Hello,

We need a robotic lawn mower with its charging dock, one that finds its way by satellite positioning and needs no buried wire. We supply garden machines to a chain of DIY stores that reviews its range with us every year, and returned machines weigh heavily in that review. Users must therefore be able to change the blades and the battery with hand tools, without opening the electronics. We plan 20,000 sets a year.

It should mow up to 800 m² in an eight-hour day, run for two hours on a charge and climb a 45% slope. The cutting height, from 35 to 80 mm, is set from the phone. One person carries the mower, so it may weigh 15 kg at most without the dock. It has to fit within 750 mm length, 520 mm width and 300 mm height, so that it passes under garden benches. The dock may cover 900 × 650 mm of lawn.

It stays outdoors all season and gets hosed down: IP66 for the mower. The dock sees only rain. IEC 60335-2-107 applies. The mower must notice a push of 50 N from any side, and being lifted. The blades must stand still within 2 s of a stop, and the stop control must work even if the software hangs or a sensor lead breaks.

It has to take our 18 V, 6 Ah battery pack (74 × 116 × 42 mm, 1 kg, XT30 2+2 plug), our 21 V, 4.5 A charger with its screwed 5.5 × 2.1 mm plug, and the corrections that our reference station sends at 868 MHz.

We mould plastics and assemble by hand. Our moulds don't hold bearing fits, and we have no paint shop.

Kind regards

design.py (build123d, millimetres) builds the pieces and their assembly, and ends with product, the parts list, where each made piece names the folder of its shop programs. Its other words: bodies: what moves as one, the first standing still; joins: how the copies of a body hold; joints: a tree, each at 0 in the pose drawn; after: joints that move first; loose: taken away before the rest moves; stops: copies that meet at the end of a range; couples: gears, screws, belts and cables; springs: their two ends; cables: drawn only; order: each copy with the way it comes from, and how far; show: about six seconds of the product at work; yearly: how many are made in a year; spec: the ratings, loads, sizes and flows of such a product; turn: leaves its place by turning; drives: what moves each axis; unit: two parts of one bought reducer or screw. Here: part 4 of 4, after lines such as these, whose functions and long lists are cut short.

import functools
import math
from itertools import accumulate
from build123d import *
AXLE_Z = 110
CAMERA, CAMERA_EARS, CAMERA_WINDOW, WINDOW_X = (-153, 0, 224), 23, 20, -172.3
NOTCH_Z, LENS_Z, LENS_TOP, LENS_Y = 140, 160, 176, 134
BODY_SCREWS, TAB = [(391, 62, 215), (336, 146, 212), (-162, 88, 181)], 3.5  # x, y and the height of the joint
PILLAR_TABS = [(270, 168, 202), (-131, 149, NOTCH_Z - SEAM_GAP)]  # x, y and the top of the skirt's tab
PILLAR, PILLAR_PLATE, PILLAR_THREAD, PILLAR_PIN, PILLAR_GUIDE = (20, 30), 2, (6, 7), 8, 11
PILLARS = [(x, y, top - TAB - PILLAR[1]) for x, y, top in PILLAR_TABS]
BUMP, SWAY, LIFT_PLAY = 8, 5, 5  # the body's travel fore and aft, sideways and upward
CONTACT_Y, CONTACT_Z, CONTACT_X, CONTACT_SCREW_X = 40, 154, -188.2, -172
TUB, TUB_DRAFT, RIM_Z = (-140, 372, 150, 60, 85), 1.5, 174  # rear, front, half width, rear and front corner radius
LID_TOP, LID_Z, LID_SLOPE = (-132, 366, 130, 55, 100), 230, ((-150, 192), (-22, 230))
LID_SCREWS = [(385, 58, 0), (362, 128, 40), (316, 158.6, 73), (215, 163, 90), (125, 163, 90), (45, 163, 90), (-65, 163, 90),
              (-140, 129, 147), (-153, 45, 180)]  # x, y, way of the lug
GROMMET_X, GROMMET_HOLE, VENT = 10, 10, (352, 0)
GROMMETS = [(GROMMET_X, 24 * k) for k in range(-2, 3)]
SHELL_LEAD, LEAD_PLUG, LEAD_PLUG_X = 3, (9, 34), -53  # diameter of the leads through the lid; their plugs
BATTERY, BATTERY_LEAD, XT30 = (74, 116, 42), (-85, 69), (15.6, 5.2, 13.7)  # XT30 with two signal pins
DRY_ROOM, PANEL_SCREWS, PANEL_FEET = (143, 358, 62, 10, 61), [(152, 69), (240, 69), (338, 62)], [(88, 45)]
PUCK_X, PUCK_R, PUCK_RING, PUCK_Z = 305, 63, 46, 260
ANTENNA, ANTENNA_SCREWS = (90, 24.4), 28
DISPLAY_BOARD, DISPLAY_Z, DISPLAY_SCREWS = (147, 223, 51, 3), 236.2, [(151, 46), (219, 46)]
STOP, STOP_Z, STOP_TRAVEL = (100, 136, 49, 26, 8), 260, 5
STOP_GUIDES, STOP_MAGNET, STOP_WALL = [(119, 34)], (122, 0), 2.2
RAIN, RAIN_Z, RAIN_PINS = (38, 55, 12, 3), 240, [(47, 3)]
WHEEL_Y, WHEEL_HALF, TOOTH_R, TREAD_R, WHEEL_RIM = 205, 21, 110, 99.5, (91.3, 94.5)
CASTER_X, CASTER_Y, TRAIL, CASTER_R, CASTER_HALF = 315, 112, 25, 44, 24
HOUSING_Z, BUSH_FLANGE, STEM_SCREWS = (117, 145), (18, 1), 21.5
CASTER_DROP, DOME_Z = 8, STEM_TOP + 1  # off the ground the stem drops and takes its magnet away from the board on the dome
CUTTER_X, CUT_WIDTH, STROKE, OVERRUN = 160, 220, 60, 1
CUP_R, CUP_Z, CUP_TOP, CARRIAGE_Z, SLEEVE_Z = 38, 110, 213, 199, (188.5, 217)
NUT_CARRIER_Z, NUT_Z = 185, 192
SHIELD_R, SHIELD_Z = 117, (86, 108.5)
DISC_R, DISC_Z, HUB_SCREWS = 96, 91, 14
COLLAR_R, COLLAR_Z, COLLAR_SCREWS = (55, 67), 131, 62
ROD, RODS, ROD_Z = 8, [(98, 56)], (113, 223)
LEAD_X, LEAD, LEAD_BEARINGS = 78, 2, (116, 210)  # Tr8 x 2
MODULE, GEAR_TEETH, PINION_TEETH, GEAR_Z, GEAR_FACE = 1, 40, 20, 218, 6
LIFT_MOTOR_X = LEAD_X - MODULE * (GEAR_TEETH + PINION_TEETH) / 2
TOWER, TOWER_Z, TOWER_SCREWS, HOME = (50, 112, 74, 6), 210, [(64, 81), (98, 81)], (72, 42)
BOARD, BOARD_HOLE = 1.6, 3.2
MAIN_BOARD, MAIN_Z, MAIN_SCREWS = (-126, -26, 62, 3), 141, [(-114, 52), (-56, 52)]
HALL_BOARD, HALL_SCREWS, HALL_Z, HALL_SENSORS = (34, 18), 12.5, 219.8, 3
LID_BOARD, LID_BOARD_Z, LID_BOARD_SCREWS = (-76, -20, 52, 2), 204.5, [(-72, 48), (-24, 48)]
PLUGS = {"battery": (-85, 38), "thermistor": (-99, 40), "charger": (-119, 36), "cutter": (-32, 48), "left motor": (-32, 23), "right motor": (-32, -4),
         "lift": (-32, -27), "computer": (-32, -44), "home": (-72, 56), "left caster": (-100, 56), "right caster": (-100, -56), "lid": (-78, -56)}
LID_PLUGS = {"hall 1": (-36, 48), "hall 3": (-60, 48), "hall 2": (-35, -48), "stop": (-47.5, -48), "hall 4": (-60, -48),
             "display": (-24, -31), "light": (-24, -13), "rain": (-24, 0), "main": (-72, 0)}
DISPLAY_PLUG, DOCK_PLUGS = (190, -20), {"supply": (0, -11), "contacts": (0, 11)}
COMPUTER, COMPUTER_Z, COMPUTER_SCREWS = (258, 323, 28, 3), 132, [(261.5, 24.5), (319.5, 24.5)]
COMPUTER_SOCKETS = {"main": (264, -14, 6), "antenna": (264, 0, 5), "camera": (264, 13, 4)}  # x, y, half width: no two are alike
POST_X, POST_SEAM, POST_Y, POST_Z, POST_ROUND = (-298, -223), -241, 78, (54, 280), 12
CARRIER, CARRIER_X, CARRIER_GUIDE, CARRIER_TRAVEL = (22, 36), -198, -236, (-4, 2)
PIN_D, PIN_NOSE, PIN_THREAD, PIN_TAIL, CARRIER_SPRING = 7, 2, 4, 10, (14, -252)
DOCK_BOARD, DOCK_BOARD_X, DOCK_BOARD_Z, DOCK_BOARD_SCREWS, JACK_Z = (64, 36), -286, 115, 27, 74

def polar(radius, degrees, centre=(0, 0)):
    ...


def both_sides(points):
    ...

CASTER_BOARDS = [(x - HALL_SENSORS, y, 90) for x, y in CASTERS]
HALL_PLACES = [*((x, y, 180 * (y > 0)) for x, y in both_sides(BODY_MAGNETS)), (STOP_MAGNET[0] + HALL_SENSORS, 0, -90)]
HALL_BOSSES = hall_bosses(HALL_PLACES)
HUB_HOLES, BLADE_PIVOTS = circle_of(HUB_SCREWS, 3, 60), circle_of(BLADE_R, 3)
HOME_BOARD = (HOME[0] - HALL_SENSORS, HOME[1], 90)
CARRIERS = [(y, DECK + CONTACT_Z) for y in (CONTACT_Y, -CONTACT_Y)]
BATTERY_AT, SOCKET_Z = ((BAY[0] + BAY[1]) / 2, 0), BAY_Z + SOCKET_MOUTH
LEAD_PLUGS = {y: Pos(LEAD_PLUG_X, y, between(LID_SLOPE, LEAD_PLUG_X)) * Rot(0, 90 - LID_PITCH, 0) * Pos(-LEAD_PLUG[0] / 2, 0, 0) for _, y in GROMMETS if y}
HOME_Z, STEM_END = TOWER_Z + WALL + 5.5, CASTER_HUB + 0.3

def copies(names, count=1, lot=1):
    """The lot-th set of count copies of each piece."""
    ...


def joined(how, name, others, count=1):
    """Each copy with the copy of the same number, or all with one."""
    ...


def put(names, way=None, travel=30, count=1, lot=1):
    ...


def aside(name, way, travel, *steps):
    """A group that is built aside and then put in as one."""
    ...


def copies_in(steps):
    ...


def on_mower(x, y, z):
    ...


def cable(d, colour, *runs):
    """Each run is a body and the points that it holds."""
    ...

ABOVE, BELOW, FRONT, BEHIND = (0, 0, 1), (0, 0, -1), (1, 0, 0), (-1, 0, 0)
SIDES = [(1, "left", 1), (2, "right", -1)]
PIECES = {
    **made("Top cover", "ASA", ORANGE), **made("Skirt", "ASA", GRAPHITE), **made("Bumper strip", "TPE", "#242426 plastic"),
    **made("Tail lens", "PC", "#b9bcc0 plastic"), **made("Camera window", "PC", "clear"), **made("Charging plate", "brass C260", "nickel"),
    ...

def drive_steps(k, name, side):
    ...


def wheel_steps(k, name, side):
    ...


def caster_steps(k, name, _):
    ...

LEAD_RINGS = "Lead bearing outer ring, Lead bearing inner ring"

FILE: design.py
CUTTER_STEPS = [
    put(LEAD_RINGS, ABOVE, 70), put("Guide rod", ABOVE, 70, 2), put("Bellows", ABOVE, 80), put("Bellows ring", ABOVE, 50),
    put("Bellows screw", ABOVE, 50, 6),
    *aside("nut", ABOVE, 115, put("Nut carrier"), put("Lead screw, Lead nut", ABOVE, 90), put("Lead nut screw", ABOVE, 35, 4)),
    *aside("carriage", ABOVE, 125,
           put("Motor cup"), put("Linear bush", BELOW, 15, 2), put("Linear bush", ABOVE, 15, 2, 2), put("Home magnet", ABOVE, 15),
           put("Motor O-ring", ABOVE, 110), put("Cutter motor, Cutter rotor", ABOVE, 130), put("Cutter motor screw", BELOW, 25, 4)),
    *aside("lift head", ABOVE, 110,
           put("Lift tower"), put(LEAD_RINGS, BELOW, 100, lot=2), put("Lift motor, Lift shaft", BELOW, 105), put("Lift motor screw", ABOVE, 15, 2),
           put("Home board", ABOVE, 10), put("Home board screw", ABOVE, 15, 2)),
    put("Lift tower screw", ABOVE, 100, 4), put("Lift pinion", ABOVE, 15), put("Lift gear", ABOVE, 15), put("Gear clip", BEHIND, 8),
    put("Blade shield", BELOW, 40), put("Shield screw", BELOW, 40, 4), put("V-ring", BELOW, 30),
    *aside("hub", BELOW, 30, put("Cutter hub"), put("Hub set screw", FRONT, 25))]
DISC_STEPS = [
    *aside("disc", BELOW, 25, put("Blade disc"), put("Blade insert", BELOW, 15, 3), put("Blade", BELOW, 10, 3), put("Blade screw", BELOW, 15, 3)),
    put("Disc screw", BELOW, 20, 3), put("Hub washer", BELOW, 15), put("Hub screw", BELOW, 20)]
LID_STEPS = aside(
    "lid", ABOVE, 70,
    put("Lid"), put("Lid grommet", ABOVE, 15, len(GROMMETS)), put("Lead plug", ABOVE, 25, len(LEAD_PLUGS)),
    put("Hall board", BELOW, 60, len(HALL_PLACES)), put("Hall board screw", BELOW, 60, len(HALL_BOSSES)),
    put("Lid board", BELOW, 45), put("Lid board screw", BELOW, 45, 4),
    put("RTK antenna", ABOVE, 20), put("Antenna screw", BELOW, 70, 3), put("Panel gasket", ABOVE, 35), put("Stop spring", ABOVE, 25, 2),
    *aside("panel", ABOVE, 45,
           put("Top panel"), put("Antenna cap", ABOVE, 20), put("Rain pin", ABOVE, 20, 2), put("Keypad fascia", ABOVE, 10), put("Display pane", ABOVE, 10),
           *aside("display", BELOW, 25, put("Display board"), put("Display", ABOVE, 15)), put("Display screw", BELOW, 25, 4),
           *aside("stop", BELOW, 40, put("Stop bar"), put("Stop magnet", BELOW, 15))),
    put("Panel screw", BELOW, 75, 2 * len(PANEL_SCREWS)))
SHELL_STEPS = aside(
    "shell", ABOVE, 230,
    put("Skirt"), *(put("Pillar, Pillar head", BELOW, 160, lot=k) for k in (1, 2, 3, 4)),
    put("Pillar washer", ABOVE, 10, 4), put("Pillar screw", ABOVE, 20, 4),
    put("Bumper strip", FRONT, 30), put("Charging plate", ABOVE, 25, 2), put("Plate screw", ABOVE, 20, 2),
    *aside("lens", ABOVE, 25, put("Tail lens"), put("Tail light", FRONT, 10)),
    *aside("cover", ABOVE, 110, put("Top cover"), put("Body magnet", BELOW, 100, 4), put("Camera window", BEHIND, 25), put("Camera", BELOW, 100),
           put("Camera screw", BELOW, 90, 2)),
    put("Cover screw", BELOW, 60, 2 * len(BODY_SCREWS)))
MOWER_STEPS = [
    put("Tub"), put("Vent", BELOW, 20), put("Battery socket", BELOW, 65), put("Socket screw", BELOW, 60, 2), *CUTTER_STEPS,
    *(step for side in SIDES for step in drive_steps(*side)),
    put("Main board", ABOVE, 40), put("Main board screw", ABOVE, 45, 4), put("Vision computer", ABOVE, 50), put("Computer screw", ABOVE, 50, 4),
    put("Caster board", ABOVE, 15, 2), put("Caster board screw", ABOVE, 15, 4),
    put("Main seal", ABOVE, 60), *LID_STEPS, put("Lid screw", ABOVE, 65, 2 * len(LID_SCREWS)), put("Lid bolt", ABOVE, 65, 2),
    {**put("Lid nut", lot=1), "path": [[0, 0, -8], [0, 20, 0]]}, {**put("Lid nut", lot=2), "path": [[0, 0, -8], [0, -20, 0]]},
    put("Tail beam", BELOW, 40), put("Beam screw", BELOW, 25, 4), put("Battery plug", BELOW, 55),  # plugged in while the bay is still empty
    *aside("pack", BELOW, 60, put("Battery"), put("Battery pad", ABOVE, 10)), put("Hatch gasket", BELOW, 15),
    put("Battery hatch", BELOW, 25), put("Hatch screw", BELOW, 25, 4),
    *(step for side in SIDES for step in caster_steps(*side)), *SHELL_STEPS, put("Pillar pin", BELOW, 50, 4),
    {**put("Rear guard"), "path": [[0, 0, -0.5], [-70, 0, 0]]}, put("Guard screw", BELOW, 70, 4),
    *(step for side in SIDES for step in wheel_steps(*side)), *DISC_STEPS]
TOWER_STEPS = aside(
    "tower", ABOVE, 25,
    put("Tower back"), put("Supply jack", BEHIND, 25), put("Jack nut", FRONT, 60), put("Dock board", FRONT, 55), put("Dock board screw", FRONT, 60, 2),
    put("Carrier spring", FRONT, 20, 2),
    *aside("tower front", FRONT, 60, put("Tower front"), put("Marker", FRONT, 10, 2),
           *(step for k, name, _ in SIDES for step in aside(f"{name} contact", BEHIND, 65, put("Contact carrier", lot=k),
                                                            put("Charging pin", FRONT, 20, lot=k), put("Pin nut", BEHIND, 45, lot=k)))),
    put("Tower screw", BEHIND, 80, 4))
DOCK_STEPS = [put("Dock plate"), *TOWER_STEPS, put("Tower foot screw", BELOW, 20, 4)]

MOVING = {
    **{f"{name} wheel": copies("Wheel shaft, Wheel bearing inner ring, Drive hexagon, Wheel core, Tread, Wheel washer, Wheel nut, Hub cap, Wheel ring", 1, k)
       for k, name, _ in SIDES},
    **{f"{name} swivel": copies("Caster stem, Stem washer, Stem magnet, Thrust washer, Axle washer, Axle screw", 1, k) + copies("Stem pin", 3, k)
       for k, name, _ in SIDES},
    **{f"{name} caster": copies("Caster half", 2, k) + copies("Caster cap", 1, k) for k, name, _ in SIDES},
    "lifter": copies("Nut carrier, Lead nut") + copies("Lead nut screw", 4),
    "carriage": copies("Motor cup, Home magnet, Motor O-ring, Cutter motor, Blade shield") + copies("Linear bush, Cutter motor screw, Shield screw", 4),
    "lead screw": copies("Lead screw, Lift gear, Gear clip") + copies("Lead bearing inner ring", 2),
    "lift rotor": copies("Lift shaft, Lift pinion"),
    "disc": copies("Cutter rotor, V-ring, Cutter hub, Hub set screw, Hub washer, Hub screw, Blade disc") + copies("Disc screw, Blade insert, Blade screw", 3),
    **{f"blade {k}": [f"Blade-{k}"] for k in (1, 2, 3)},
    "pillars": copies("Pillar, Pillar pin", 4),
    "shell": [name for name in copies_in(SHELL_STEPS) if not name.startswith("Pillar-")] + copies("Rear guard") + copies("Guard screw", 4),
    "stop bar": copies("Stop bar, Stop magnet"),
}
SWAY_ANGLE = round(math.degrees(SWAY / (PILLARS[0][0] - PILLARS[1][0])), 2)
CONTACT_BODIES = {f"{name} carrier": copies("Contact carrier, Charging pin, Pin nut", 1, k) for k, name, _ in SIDES}


def hinge(name, on, at, axis, **words):
    return {"name": name, "type": "hinge", "on": on, "moves": name, "at": list(at), "axis": list(axis), **words}


def slide(name, on, moves, at, axis, travel, **words):
    return {"name": name, "type": "slide", "on": on, "moves": moves, "at": list(at), "axis": list(axis), "range": list(travel), **words}


def rolled(distance, radius):
    return round(math.degrees(distance / radius))


def driving(way, turn, lower, revolutions, seconds, swivel=180):
    """The mower so far from its dock, turned on the spot, with its cutter lowered."""
    spin = math.radians(turn) * WHEEL_Y
    return {"move": {"travel.slide": way, "travel.turn": turn, "lift": -lower, "disc": -360 * revolutions,
                     **{f"{name} wheel": rolled(way - side * spin, TOOTH_R) for _, name, side in SIDES},
                     **{f"{name} swivel.turn": swivel for _, name, _ in SIDES},
                     **{f"{name} caster": -rolled(way + abs(turn) * 5.8, CASTER_R) for _, name, _ in SIDES}}, "seconds": seconds}


def plug(name, *behind, offset=0):
    """The end of a run: it bends down into a plug of the main board."""
    end = Vector(PLUGS[name]) + Vector(0, offset, MAIN_Z + 10)
    way = Vector(behind[-1][0] - end.X, behind[-1][1] - end.Y).normalized()
    return [*behind, *(end + way * (BEND - u) + Vector(0, 0, v) for u, v in (polar(BEND, a) for a in (90, 60, 30, 0))), end - Vector(0, 0, 2)]


def rising(name, x, y):
    """The same for a run that comes straight up at (x, y)."""
    start = Vector(x, y, MAIN_Z + 10)
    way = (Vector(*PLUGS[name], start.Z) - start).normalized()
    return plug(name, *(tuple(start + way * (BEND - u) + Vector(0, 0, v)) for u, v in (polar(BEND, a) for a in (0, 30, 60))))


def lid_plug(name, *behind):
    """The end of a run: it goes level into a plug at the edge of the lid board."""
    (x, y), (rear, front, half, _) = LID_PLUGS[name], LID_BOARD
    mouth = Vector(x, math.copysign(half, y)) if abs(y) > half - 5 else Vector(front if x > front - 5 else rear, y)
    way, level = (mouth - Vector(x, y)).normalized(), Vector(0, 0, LID_BOARD_Z - BOARD - 2.5)
    return [*behind, mouth + way * 5 + level, mouth + level]


def computer_plug(name, *behind):
    x, y, _ = COMPUTER_SOCKETS[name]
    return [*behind, (x, y, COMPUTER_Z + BOARD + 12), (x, y, COMPUTER_Z + BOARD + 5)]


def over_lid(y):
    """From a plug on the lid down through its grommet."""
    return [*in_plug(y, 0, 1, 1.3), (-16, y, 235.5), *through_lid(y, -1)]


def in_plug(y, *shares):
    return [tuple((LEAD_PLUGS[y] * Pos(0, 0, share * LEAD_PLUG[1] / 2)).position) for share in shares]


def shell_lead(colour, y, start, run):
    """A lead from the body, in a loop that lets the body be raised, to its plug on the lid; and the lead from there into the chassis."""
    loop = [(u, math.copysign(v, y), z) for u, v, z in SERVICE_LOOPS[abs(y) == GROMMETS[-1][1]]]
    return [cable(SHELL_LEAD, colour, ["shell", *start], ["chassis", *loop, *in_plug(y, -1.3, -1, 0)]),
            cable(SHELL_LEAD, colour, ["chassis", *over_lid(y), *run])]


def through_lid(y, way):
    return [*((GROMMET_X + way * (10 - u), y, LID_Z - 0.5 + v) for u, v in (polar(10, a) for a in (90, 60, 30, 0))), (GROMMET_X, y, 224),
            (GROMMET_X, y, 214)]


BEND, HALL_LEAD = 16.5, HALL_Z + 2.4
SERVICE_LOOPS = [[(-127, 36, 207), (-126, 76, 205), (-122, 86, 206.5), (-112, 90, 208), (-102, 86, 209.5), (-98, 76, 211), (-98, 46, 212), (-91, 29, 215)],
                 [(-141, 62, 200), (-135, 100, 201), (-112, 119, 208), (-92, 100, 214), (-90, 66, 214), (-85, 52, 216)]]
# The five leads that run from the lid into the tub each lie in a loop: the lid lifts 150 before the first is taut.
CABLES = [
    cable(4, "black", ["chassis", (-56, BATTERY[1] / 2, 116), (-57, 64, 103), (-62, 67, 94.5), (-71, 69, 91), (-81, 69, 95), (-85, 69, 105),
                       (*BATTERY_LEAD, SOCKET_Z - 6.5)]),
    cable(2.5, "grey", ["chassis", (BATTERY_LEAD[0] - 5.5, BATTERY_LEAD[1], SOCKET_Z + XT30[2]), *rising("thermistor", BATTERY_LEAD[0] - 6, BATTERY_LEAD[1])]),
    cable(5, "black", ["chassis", (*BATTERY_LEAD, SOCKET_Z + XT30[2]), *rising("battery", *BATTERY_LEAD)]),
    *(cable(5, "black", ["chassis", (0, side * 37, 100), (0, side * 34, 100), (0, side * 25.5, 102.3), (0, side * 19.3, 108.5), (0, side * 17, 117),
                         *rising(f"{name} motor", 0, side * 17)]) for _, name, side in SIDES),
    cable(5, "black", ["carriage", (CUTTER_X + 8, 0, 173), *((CUTTER_X + 8, BEND - u, 202.5 + v) for u, v in (polar(BEND, a) for a in (0, 30, 60, 90))),
                       (CUTTER_X + 8, 46, 219)],
          ["chassis", *plug("cutter", (CUTTER_X + 4, 104, 190), (135, 128, 165), (90, 126, 150), (35, 103, 152), (2, 72, 165))]),
    cable(3.5, "black", ["chassis", *plug("lift", (LIFT_MOTOR_X, 0, 148), (LIFT_MOTOR_X, 0, 145), (44.5, 0, 136.5), (36, -1, 133), (26, -6, 137),
                                          (16, -22, 153), (0, -29, 165))]),
    cable(3.5, "grey", ["chassis", *plug("home", (HOME_BOARD[0] - 9, HOME[1], HOME_Z + 4), (52, 42, HOME_Z + 4), (38, 44, 215), (26, 56, 196),
                                         (-4, 62, 182), (-36, 59, 174))]),
    *(cable(3.5, "grey", ["chassis", *plug(f"{name} caster", (CASTER_BOARDS[0][0] - 9, side * CASTER_Y, RIM_Z + 4), (292, side * CASTER_Y, RIM_Z + 4),
                                           (262, side * 120, 166), (215, side * 138, 144), (120, side * 140, 138), (45, side * 136, 140),
                                           (-30, side * 122, 152), (-76, side * 104, 162), (-96, side * 84, 167))]) for _, name, side in SIDES),
    *(cable(3.5, "grey", ["chassis", *lid_plug(f"hall {k}", (30, side * 99, HALL_LEAD), (28, side * 90, HALL_LEAD - 1), (14, side * 79, 215),
                                               (-16, side * 76, 205), (-31, side * 69, 201))]) for k, _, side in SIDES),
    *(cable(3.5, "grey", ["chassis", *lid_plug(f"hall {k + 2}", (285, side * 95, HALL_LEAD), (285, side * 92, HALL_LEAD), (279, side * 81, 219),
                                               (261, side * 81, 209), (225, side * 112, 204), (160, side * 119, 204), (60, side * 120, 202),
                                               (-25, side * 108, 200), (-55, side * 80, 200))]) for k, _, side in SIDES),
    cable(3.5, "grey", ["chassis", *lid_plug("stop", (STOP_MAGNET[0] + 12, 0, HALL_LEAD), (STOP_MAGNET[0] + 14, 0, HALL_LEAD), (144.5, -3.5, 222),
                                             (148, -12, 221), (148, -55, 220), (138, -84, 213), (112, -98, 208), (20, -96, 203), (-28, -90, 200),
                                             (-44, -74, 200))]),
    cable(4, "grey", ["chassis", *lid_plug("display", (*DISPLAY_PLUG, DISPLAY_Z - 6), (*DISPLAY_PLUG, DISPLAY_Z - 7), (192, -24, 221), (199, -38, 217),
                                           (206, -62, 206), (180, -104, 188), (100, -108, 186), (44, -90, 190), (24, -52, 197), (6, -35, 200))]),
    cable(5, "grey", ["chassis", *lid_plug("main")[::-1],
                      *plug("lid", (-98, -8, 196), (-112, -40, 188), (-106, -90, 184), (-66, -122, 182), (-14, -124, 180), (10, -104, 178),
                            (-6, -80, 175), (-42, -66, 171))]),
    cable(4, "black", ["chassis", *computer_plug("antenna", (PUCK_X - ANTENNA[0] / 2, 0, 242), (249, 0, 238.5), (243, 0, 227), (247, -12, 204),
                                                 (272, -52, 192), (318, -54, 188), (342, -10, 184), (324, 34, 179), (292, 26, 173), (270, 5, 163))]),
    cable(4.5, "black", ["chassis", *plug("computer", *computer_plug("main", (0, -70, 163), (30, -104, 150), (100, -126, 146), (205, -116, 152),
                                                                     (248, -56, 166), (260, -26, 162))[::-1])]),
    *shell_lead("black", GROMMETS[3][1], [(CAMERA[0] + 7, 0, 217), (-138, 3, 216), (-130, 14, 212)],
                computer_plug("camera", (18, 36, 196), (40, 88, 182), (100, 101, 172), (205, 100, 166), (250, 58, 170), (261, 23, 160))),
    *(lead for colour, side, loop in (("black", 1, [(12, 58, 197), (20, 92, 186), (0, 124, 182), (-60, 124, 180), (-106, 92, 178), (-118, 70, 172)]),
                                      ("red", -1, [(5, -42, 194), (-14, -14, 188), (-22, 50, 187), (-34, 104, 186), (-70, 110, 185), (-98, 84, 181), (-108, 62, 174)]))
      for lead in shell_lead(colour, side * GROMMETS[-1][1],
                             [(CONTACT_SCREW_X + 4, side * CONTACT_Y, LENS_Z + 0.6), (-165, side * 35, 176), (-156, side * 35, 191)],
                             plug("charger", *loop, offset=2 * side))),
    *shell_lead("white", GROMMETS[1][1], [(-177, 0, LENS_Z + 9), (-169, -3, 179), (-156, -8, 195), (-138, -16, 204)],
                lid_plug("light", (6, -21, 205), (-4, -15, 200.6))),
    cable(SHELL_LEAD, "blue", ["chassis", *lid_plug("rain", (RAIN_PINS[0][0], 0, RAIN_Z - 5), (40, 0, 235), (30, 0, 236.5), *through_lid(0, 1),
                                                    (6.5, 0, 204.5), (-3, 0, 200.4))]),
    *(cable(2.2, colour, ["dock", (POST_X[0] + 13, side * 2, JACK_Z), (-272, side * 2, JACK_Z + 3), (-261, side * 2, 89), (-266, side * 2, 102),
                          (DOCK_BOARD_X + 10, side * 2, DOCK_BOARD_Z + DOCK_PLUGS["supply"][1])]) for colour, side in (("black", 1), ("red", -1))),
    *(cable(2.2, colour, [f"{name} carrier", (CARRIER_X - 10, y, z), (CARRIER_X - 30, y, z)],
            ["dock", (-256, y, z), (-263, y, z - 9), (-259, y * 0.85, z - 22), (-253, y * 0.5, 127), (-254, side * 10, 117),  # a drip loop
             (-262, side * 4, 118), (-268, side * 2.5, 124), (DOCK_BOARD_X + 10, side * 2, DOCK_BOARD_Z + DOCK_PLUGS["contacts"][1])])
      for colour, (_, name, side), (y, z) in zip(("black", "red"), SIDES, CARRIERS)),
]

product = {
    "name": "Wire-free RTK robotic lawn mower with charging dock",
    "yearly": 20000,
    "pieces": PIECES,
    "bodies": {"dock": ["Dock plate-1"], "chassis": [name for name in copies_in(MOWER_STEPS) if not any(name in body for body in MOVING.values())],
               **MOVING, **CONTACT_BODIES},
    "joins": [
        *joined("glue", "Marker", "Tower front-1", 2), *joined("snap", "Vent", "Tub-1"), *joined("snap", "Lid grommet", "Lid-1", len(GROMMETS)),
        *joined("press", "Battery plug", "Battery socket"), *joined("glue", "Battery pad", "Battery-1"),
        *joined("press", "Wheel bearing outer ring", "Drive flange", 2), *joined("press", "Wheel bearing inner ring", "Wheel shaft", 2),
        *joined("press", "Shaft seal", "Drive flange", 2),
        *joined("overmould", "Tread", "Wheel core", 2), *joined("snap", "Hub cap", "Wheel core", 2), *joined("weld", "Wheel ring", "Hub cap", 2),
        *([name, f"{seat}-{k}", "press"] for k in (1, 2) for piece, count, seat in (("Stem bush", 2, "Caster housing"), ("Stem pin", 3, "Caster stem"))
          for name in copies(piece, count, k)), *joined("glue", "Stem magnet", "Caster stem", 2),
        *([f"Caster half-{2 * k - 1}", f"Caster half-{2 * k}", "weld"] for k in (1, 2)),
        *([f"Caster cap-{k}", f"Caster half-{2 * k - 1}", "snap"] for k in (1, 2)),
        *joined("press", "Guide rod", "Tub"), ["Lead bearing outer ring-1", "Tub-1", "press"], ["Lead bearing outer ring-2", "Lift tower-1", "press"],
        *joined("press", "Lead bearing inner ring", "Lead screw-1", 2), *joined("press", "Lift pinion", "Lift shaft"),
        *joined("press", "Linear bush", "Motor cup-1", 4), *joined("glue", "Home magnet", "Motor cup"), *joined("press", "V-ring", "Cutter rotor"),
        *joined("press", "Blade insert", "Blade disc-1", 3),  # sunk in hot
        *joined("weld", "Antenna cap", "Top panel"), *joined("glue", "Keypad fascia", "Top panel"), *joined("glue", "Display pane", "Top panel"),
        *joined("solder", "Display", "Display board"), *joined("glue", "Rain pin", "Top panel-1", 2),
        *joined("glue", "Stop magnet", "Stop bar"),
        *joined("snap", "Bumper strip", "Skirt"), *joined("glue", "Tail lens", "Skirt"), *joined("glue", "Tail light", "Tail lens"),
        *joined("glue", "Camera window", "Top cover"), *joined("glue", "Body magnet", "Top cover-1", 4)],
    "joints": [
        # The mower rolls off the dock's 10 mm and steers anywhere on the lawn
        {"name": "travel", "type": "turn-slide", "on": "dock", "moves": "chassis", "at": on_mower(0, 0, 0), "axis": [1, 0, 0], "about": [0, 0, 1],
         "range": {"slide": [0, 800], "turn": [-90, 90]}, "after": {"travel.slide": 400}, "loose": True},
        *(hinge(f"{name} wheel", "chassis", on_mower(0, side * WHEEL_Y, AXLE_Z), (0, 1, 0)) for _, name, side in SIDES),
        *(hinge(f"{name} swivel", "chassis", on_mower(CASTER_X, side * CASTER_Y, HOUSING_Z[0]), ABOVE, type="turn-slide",
                range={"slide": [-CASTER_DROP, 0]}, lifted=True, holds_by="load") for _, name, side in SIDES),
        *(hinge(f"{name} caster", f"{name} swivel", on_mower(CASTER_X + TRAIL, side * CASTER_Y, CASTER_R), (0, 1, 0)) for _, name, side in SIDES),
        slide("lift", "chassis", "lifter", on_mower(LEAD_X, 0, NUT_Z), ABOVE, (-STROKE - OVERRUN, OVERRUN)),
        slide("float", "lifter", "carriage", on_mower(RODS[0][0], 0, CARRIAGE_Z), ABOVE, (0, STROKE), after={"lift": OVERRUN - STROKE}, holds_by="load"),
        hinge("lead screw", "chassis", on_mower(LEAD_X, 0, CARRIAGE_Z), ABOVE), hinge("lift rotor", "chassis", on_mower(LIFT_MOTOR_X, 0, GEAR_Z), ABOVE),
        hinge("disc", "carriage", on_mower(CUTTER_X, 0, DISC_Z), ABOVE),
        *(hinge(f"blade {k + 1}", "disc", on_mower(CUTTER_X + x, y, DISC_Z), ABOVE) for k, (x, y) in enumerate(BLADE_PIVOTS)),
        slide("body lift", "chassis", "pillars", on_mower((PILLARS[0][0] + PILLARS[1][0]) / 2, 0, PILLARS[1][2]), ABOVE, (0, LIFT_PLAY), holds_by="hand"),
        # The body gives way in every level direction, and tilts when one end is lifted
        {"name": "bumper", "type": "turn-slide", "on": "pillars", "moves": "shell", "at": on_mower(PILLARS[1][0], 0, PILLAR_TABS[1][2]),
         "axis": [1, 0, 0], "about": [0, 0, 1], "range": {"slide": [-BUMP, BUMP], "turn": [-SWAY_ANGLE, SWAY_ANGLE]}},
        slide("stop", "chassis", "stop bar", on_mower(STOP_GUIDES[0][0], 0, STOP_Z), ABOVE, (-STOP_TRAVEL, 0)),
        *(slide(f"{name} contact", "dock", f"{name} carrier", (CARRIER_X, *CARRIERS[k - 1]), FRONT, CARRIER_TRAVEL) for k, name, _ in SIDES)],
    "stops": [
        {"joint": "lift", "at": -STROKE - OVERRUN, "between": ["Nut carrier-1", "Tub-1"]},
        {"joint": "lift", "at": OVERRUN, "between": ["Motor cup-1", "Lift tower-1"]},
        {"joint": "float", "at": 0, "between": ["Motor cup-1", "Nut carrier-1"]}, {"joint": "float", "at": STROKE, "between": ["Motor cup-1", "Lift tower-1"]},
        *({"joint": "bumper.slide", "at": end, "between": ["Skirt-1", "Pillar-1"]} for end in (-BUMP, BUMP)),
        {"joint": "body lift", "at": 0, "between": ["Pillar-1", "Tub-1"]}, {"joint": "body lift", "at": LIFT_PLAY, "between": ["Pillar pin-1", "Tub-1"]},
        *({"joint": f"{name} swivel.slide", "at": end, "between": pair} for k, name, _ in SIDES
          for end, pair in ((0, [f"Stem washer-{k}", f"Stem bush-{2 * k - 1}"]), (-CASTER_DROP, [f"Stem pin-{3 * k}", f"Stem bush-{2 * k}"]))),
        {"joint": "stop", "at": -STOP_TRAVEL, "between": ["Stop bar-1", "Lid-1"]}, {"joint": "stop", "at": 0, "between": ["Stop bar-1", "Top panel-1"]},
        *({"joint": f"{name} contact", "at": end, "between": [f"Contact carrier-{k}", half]} for k, name, _ in SIDES
          for end, half in zip(CARRIER_TRAVEL, ("Tower back-1", "Tower front-1")))],
    "couples": [
        {"follows": "lead screw", "drive": "lift", "ratio": -360 / LEAD, "between": ["Lead screw-1", "Lead nut-1"], "unit": True},
        {"follows": "lift rotor", "drive": "lead screw", "ratio": -GEAR_TEETH / PINION_TEETH, "between": ["Lift pinion-1", "Lift gear-1"]}],
    "drives": [
        *({"joint": f"{name} wheel", "by": copies("Wheel motor, Wheel shaft", 1, k), "rated": 4.5, "peak": 8, "speed": 260} for k, name, _ in SIDES),
        {"joint": "disc", "by": copies("Cutter motor, Cutter rotor"), "rated": 0.25, "peak": 0.38, "speed": 18000},
        {"joint": "lift", "by": copies("Lift motor, Lift shaft"), "rated": 150, "peak": 300, "speed": 3}],
    "springs": [
        *({"copy": f"Pillar-{k}", "from": ["pillars", on_mower(x, y, z)], "to": ["shell", on_mower(x, y, z + PILLAR[1])]}
          for k, (x, y, z) in enumerate(both_sides(PILLARS), 1)),
        *({"copy": f"Stop spring-{k}", "from": ["chassis", on_mower(x, y, LID_Z)], "to": ["stop bar", on_mower(x, y, STOP_Z - STOP_WALL)]}
          for k, (x, y) in enumerate(both_sides(STOP_GUIDES), 1)),
        *({"copy": f"Carrier spring-{k}", "from": ["dock", [CARRIER_SPRING[1], *CARRIERS[k - 1]]],
           "to": [f"{name} carrier", [CARRIER_X - 2.5, *CARRIERS[k - 1]]]} for k, name, _ in SIDES),
        # The bellows is a seal that folds, and carries no load
        {"copy": "Bellows-1", "from": ["chassis", on_mower(CUTTER_X, 0, COLLAR_Z)], "to": ["carriage", on_mower(CUTTER_X, 0, CUP_Z)]}],
    # Charging, 21 V 4.5 A from the mains charger: jack > dock board (fuse, switch, shunt) > pins > plates > main board (fuse, two-way switch, shunt)
    #   > battery. The pins are dead until the dock's probe finds the mower's 4k7 across them, and go dead again on a short. The controller reads
    #   the plates' voltage, the current and the pack's thermistor; it charges between 5 and 45 C and ends at 0.3 A.
    # Battery, 18 V 15 A peak, fused on the main board. The power key, or the dock, wakes the controller, which then holds its own supply on;
    #   switched off, the mower draws nothing and starts only with the owner's PIN.
    # Behind two stop switches in series (MOSFETs; each is opened by one channel of the stop sensor through a window comparator, and is then kept
    # open by the controller, which proves both at every start):
    #   wheel motors, 1.7 A and 3.2 A peak each: one DRV8874 each, current and encoders to the controller, by the two motor cables (10 A plugs);
    #     when this supply falls, a relay shorts both motors, which is the mower's brake;
    #   cutter motor, 5.3 A and 8 A peak, on its own fuse and shunt: its own driver, speed and brake from the controller and a tacho back, by the
    #     cutter cable (10 A plug); it brakes when its supply drops;
    #   lift motor, held to 0.24 A: a DRV8871, encoder to the controller, by the lift cable; the lead screw locks itself.
    # 5 V 2 A from the board's step-down converter: vision computer (which feeds the camera and the RTK antenna) and tail light.
    # 3.3 V 0.3 A from its regulator: controller; Hall boards for home and both casters, each by its own cable; and, by the lid cable, the lid board,
    #   to which the display board, the rain pins, the tail light and the Hall boards for bump, lift and stop are plugged.
    # The stop sensor sees 5.7 mT at rest and 15 pressed; the drives run only between 2.5 and 10, so a lost or reversed magnet or a broken lead
    #   stops them too. The body's sensors see 8.6 at rest and 5 when it is lifted by 3; a caster's 7, and 2 when it hangs.
    # A bump is sensed at 2.5 (34 N). At the mowing speed of 0.35 m/s (0.8 J) the pillars take 0.44 J and the braking wheels the rest, within BUMP;
    #   the full 0.5 m/s is used only on mapped, clear paths.
    "cables": CABLES,
    "order": [*DOCK_STEPS, *aside("mower", FRONT, 700, *MOWER_STEPS)],
    "show": [driving(60, 0, 0, 0, 0.6, 90), driving(520, 0, 0, 0, 1.4), driving(650, 0, 40, 4, 1.2), driving(800, 0, 55, 9, 1),
             driving(800, 60, 55, 15, 1.4, 250), driving(800, 0, 10, 19, 1.4, 110)],
    "spec": {"grams": 14900, "volts": 18, "watts": 150, "ip": 66, "run_hours": 2,
             "loads": [{"on": "Blade shield-1", "newtons": 145, "way": [-1, 0, 0],  # the wheels' peak push, beside the skids
                        "at": on_mower(*(round(v, 1) for v in polar(SHIELD_R, 30, (CUTTER_X, 0))), SHIELD_Z[0] + 4)}]},
}
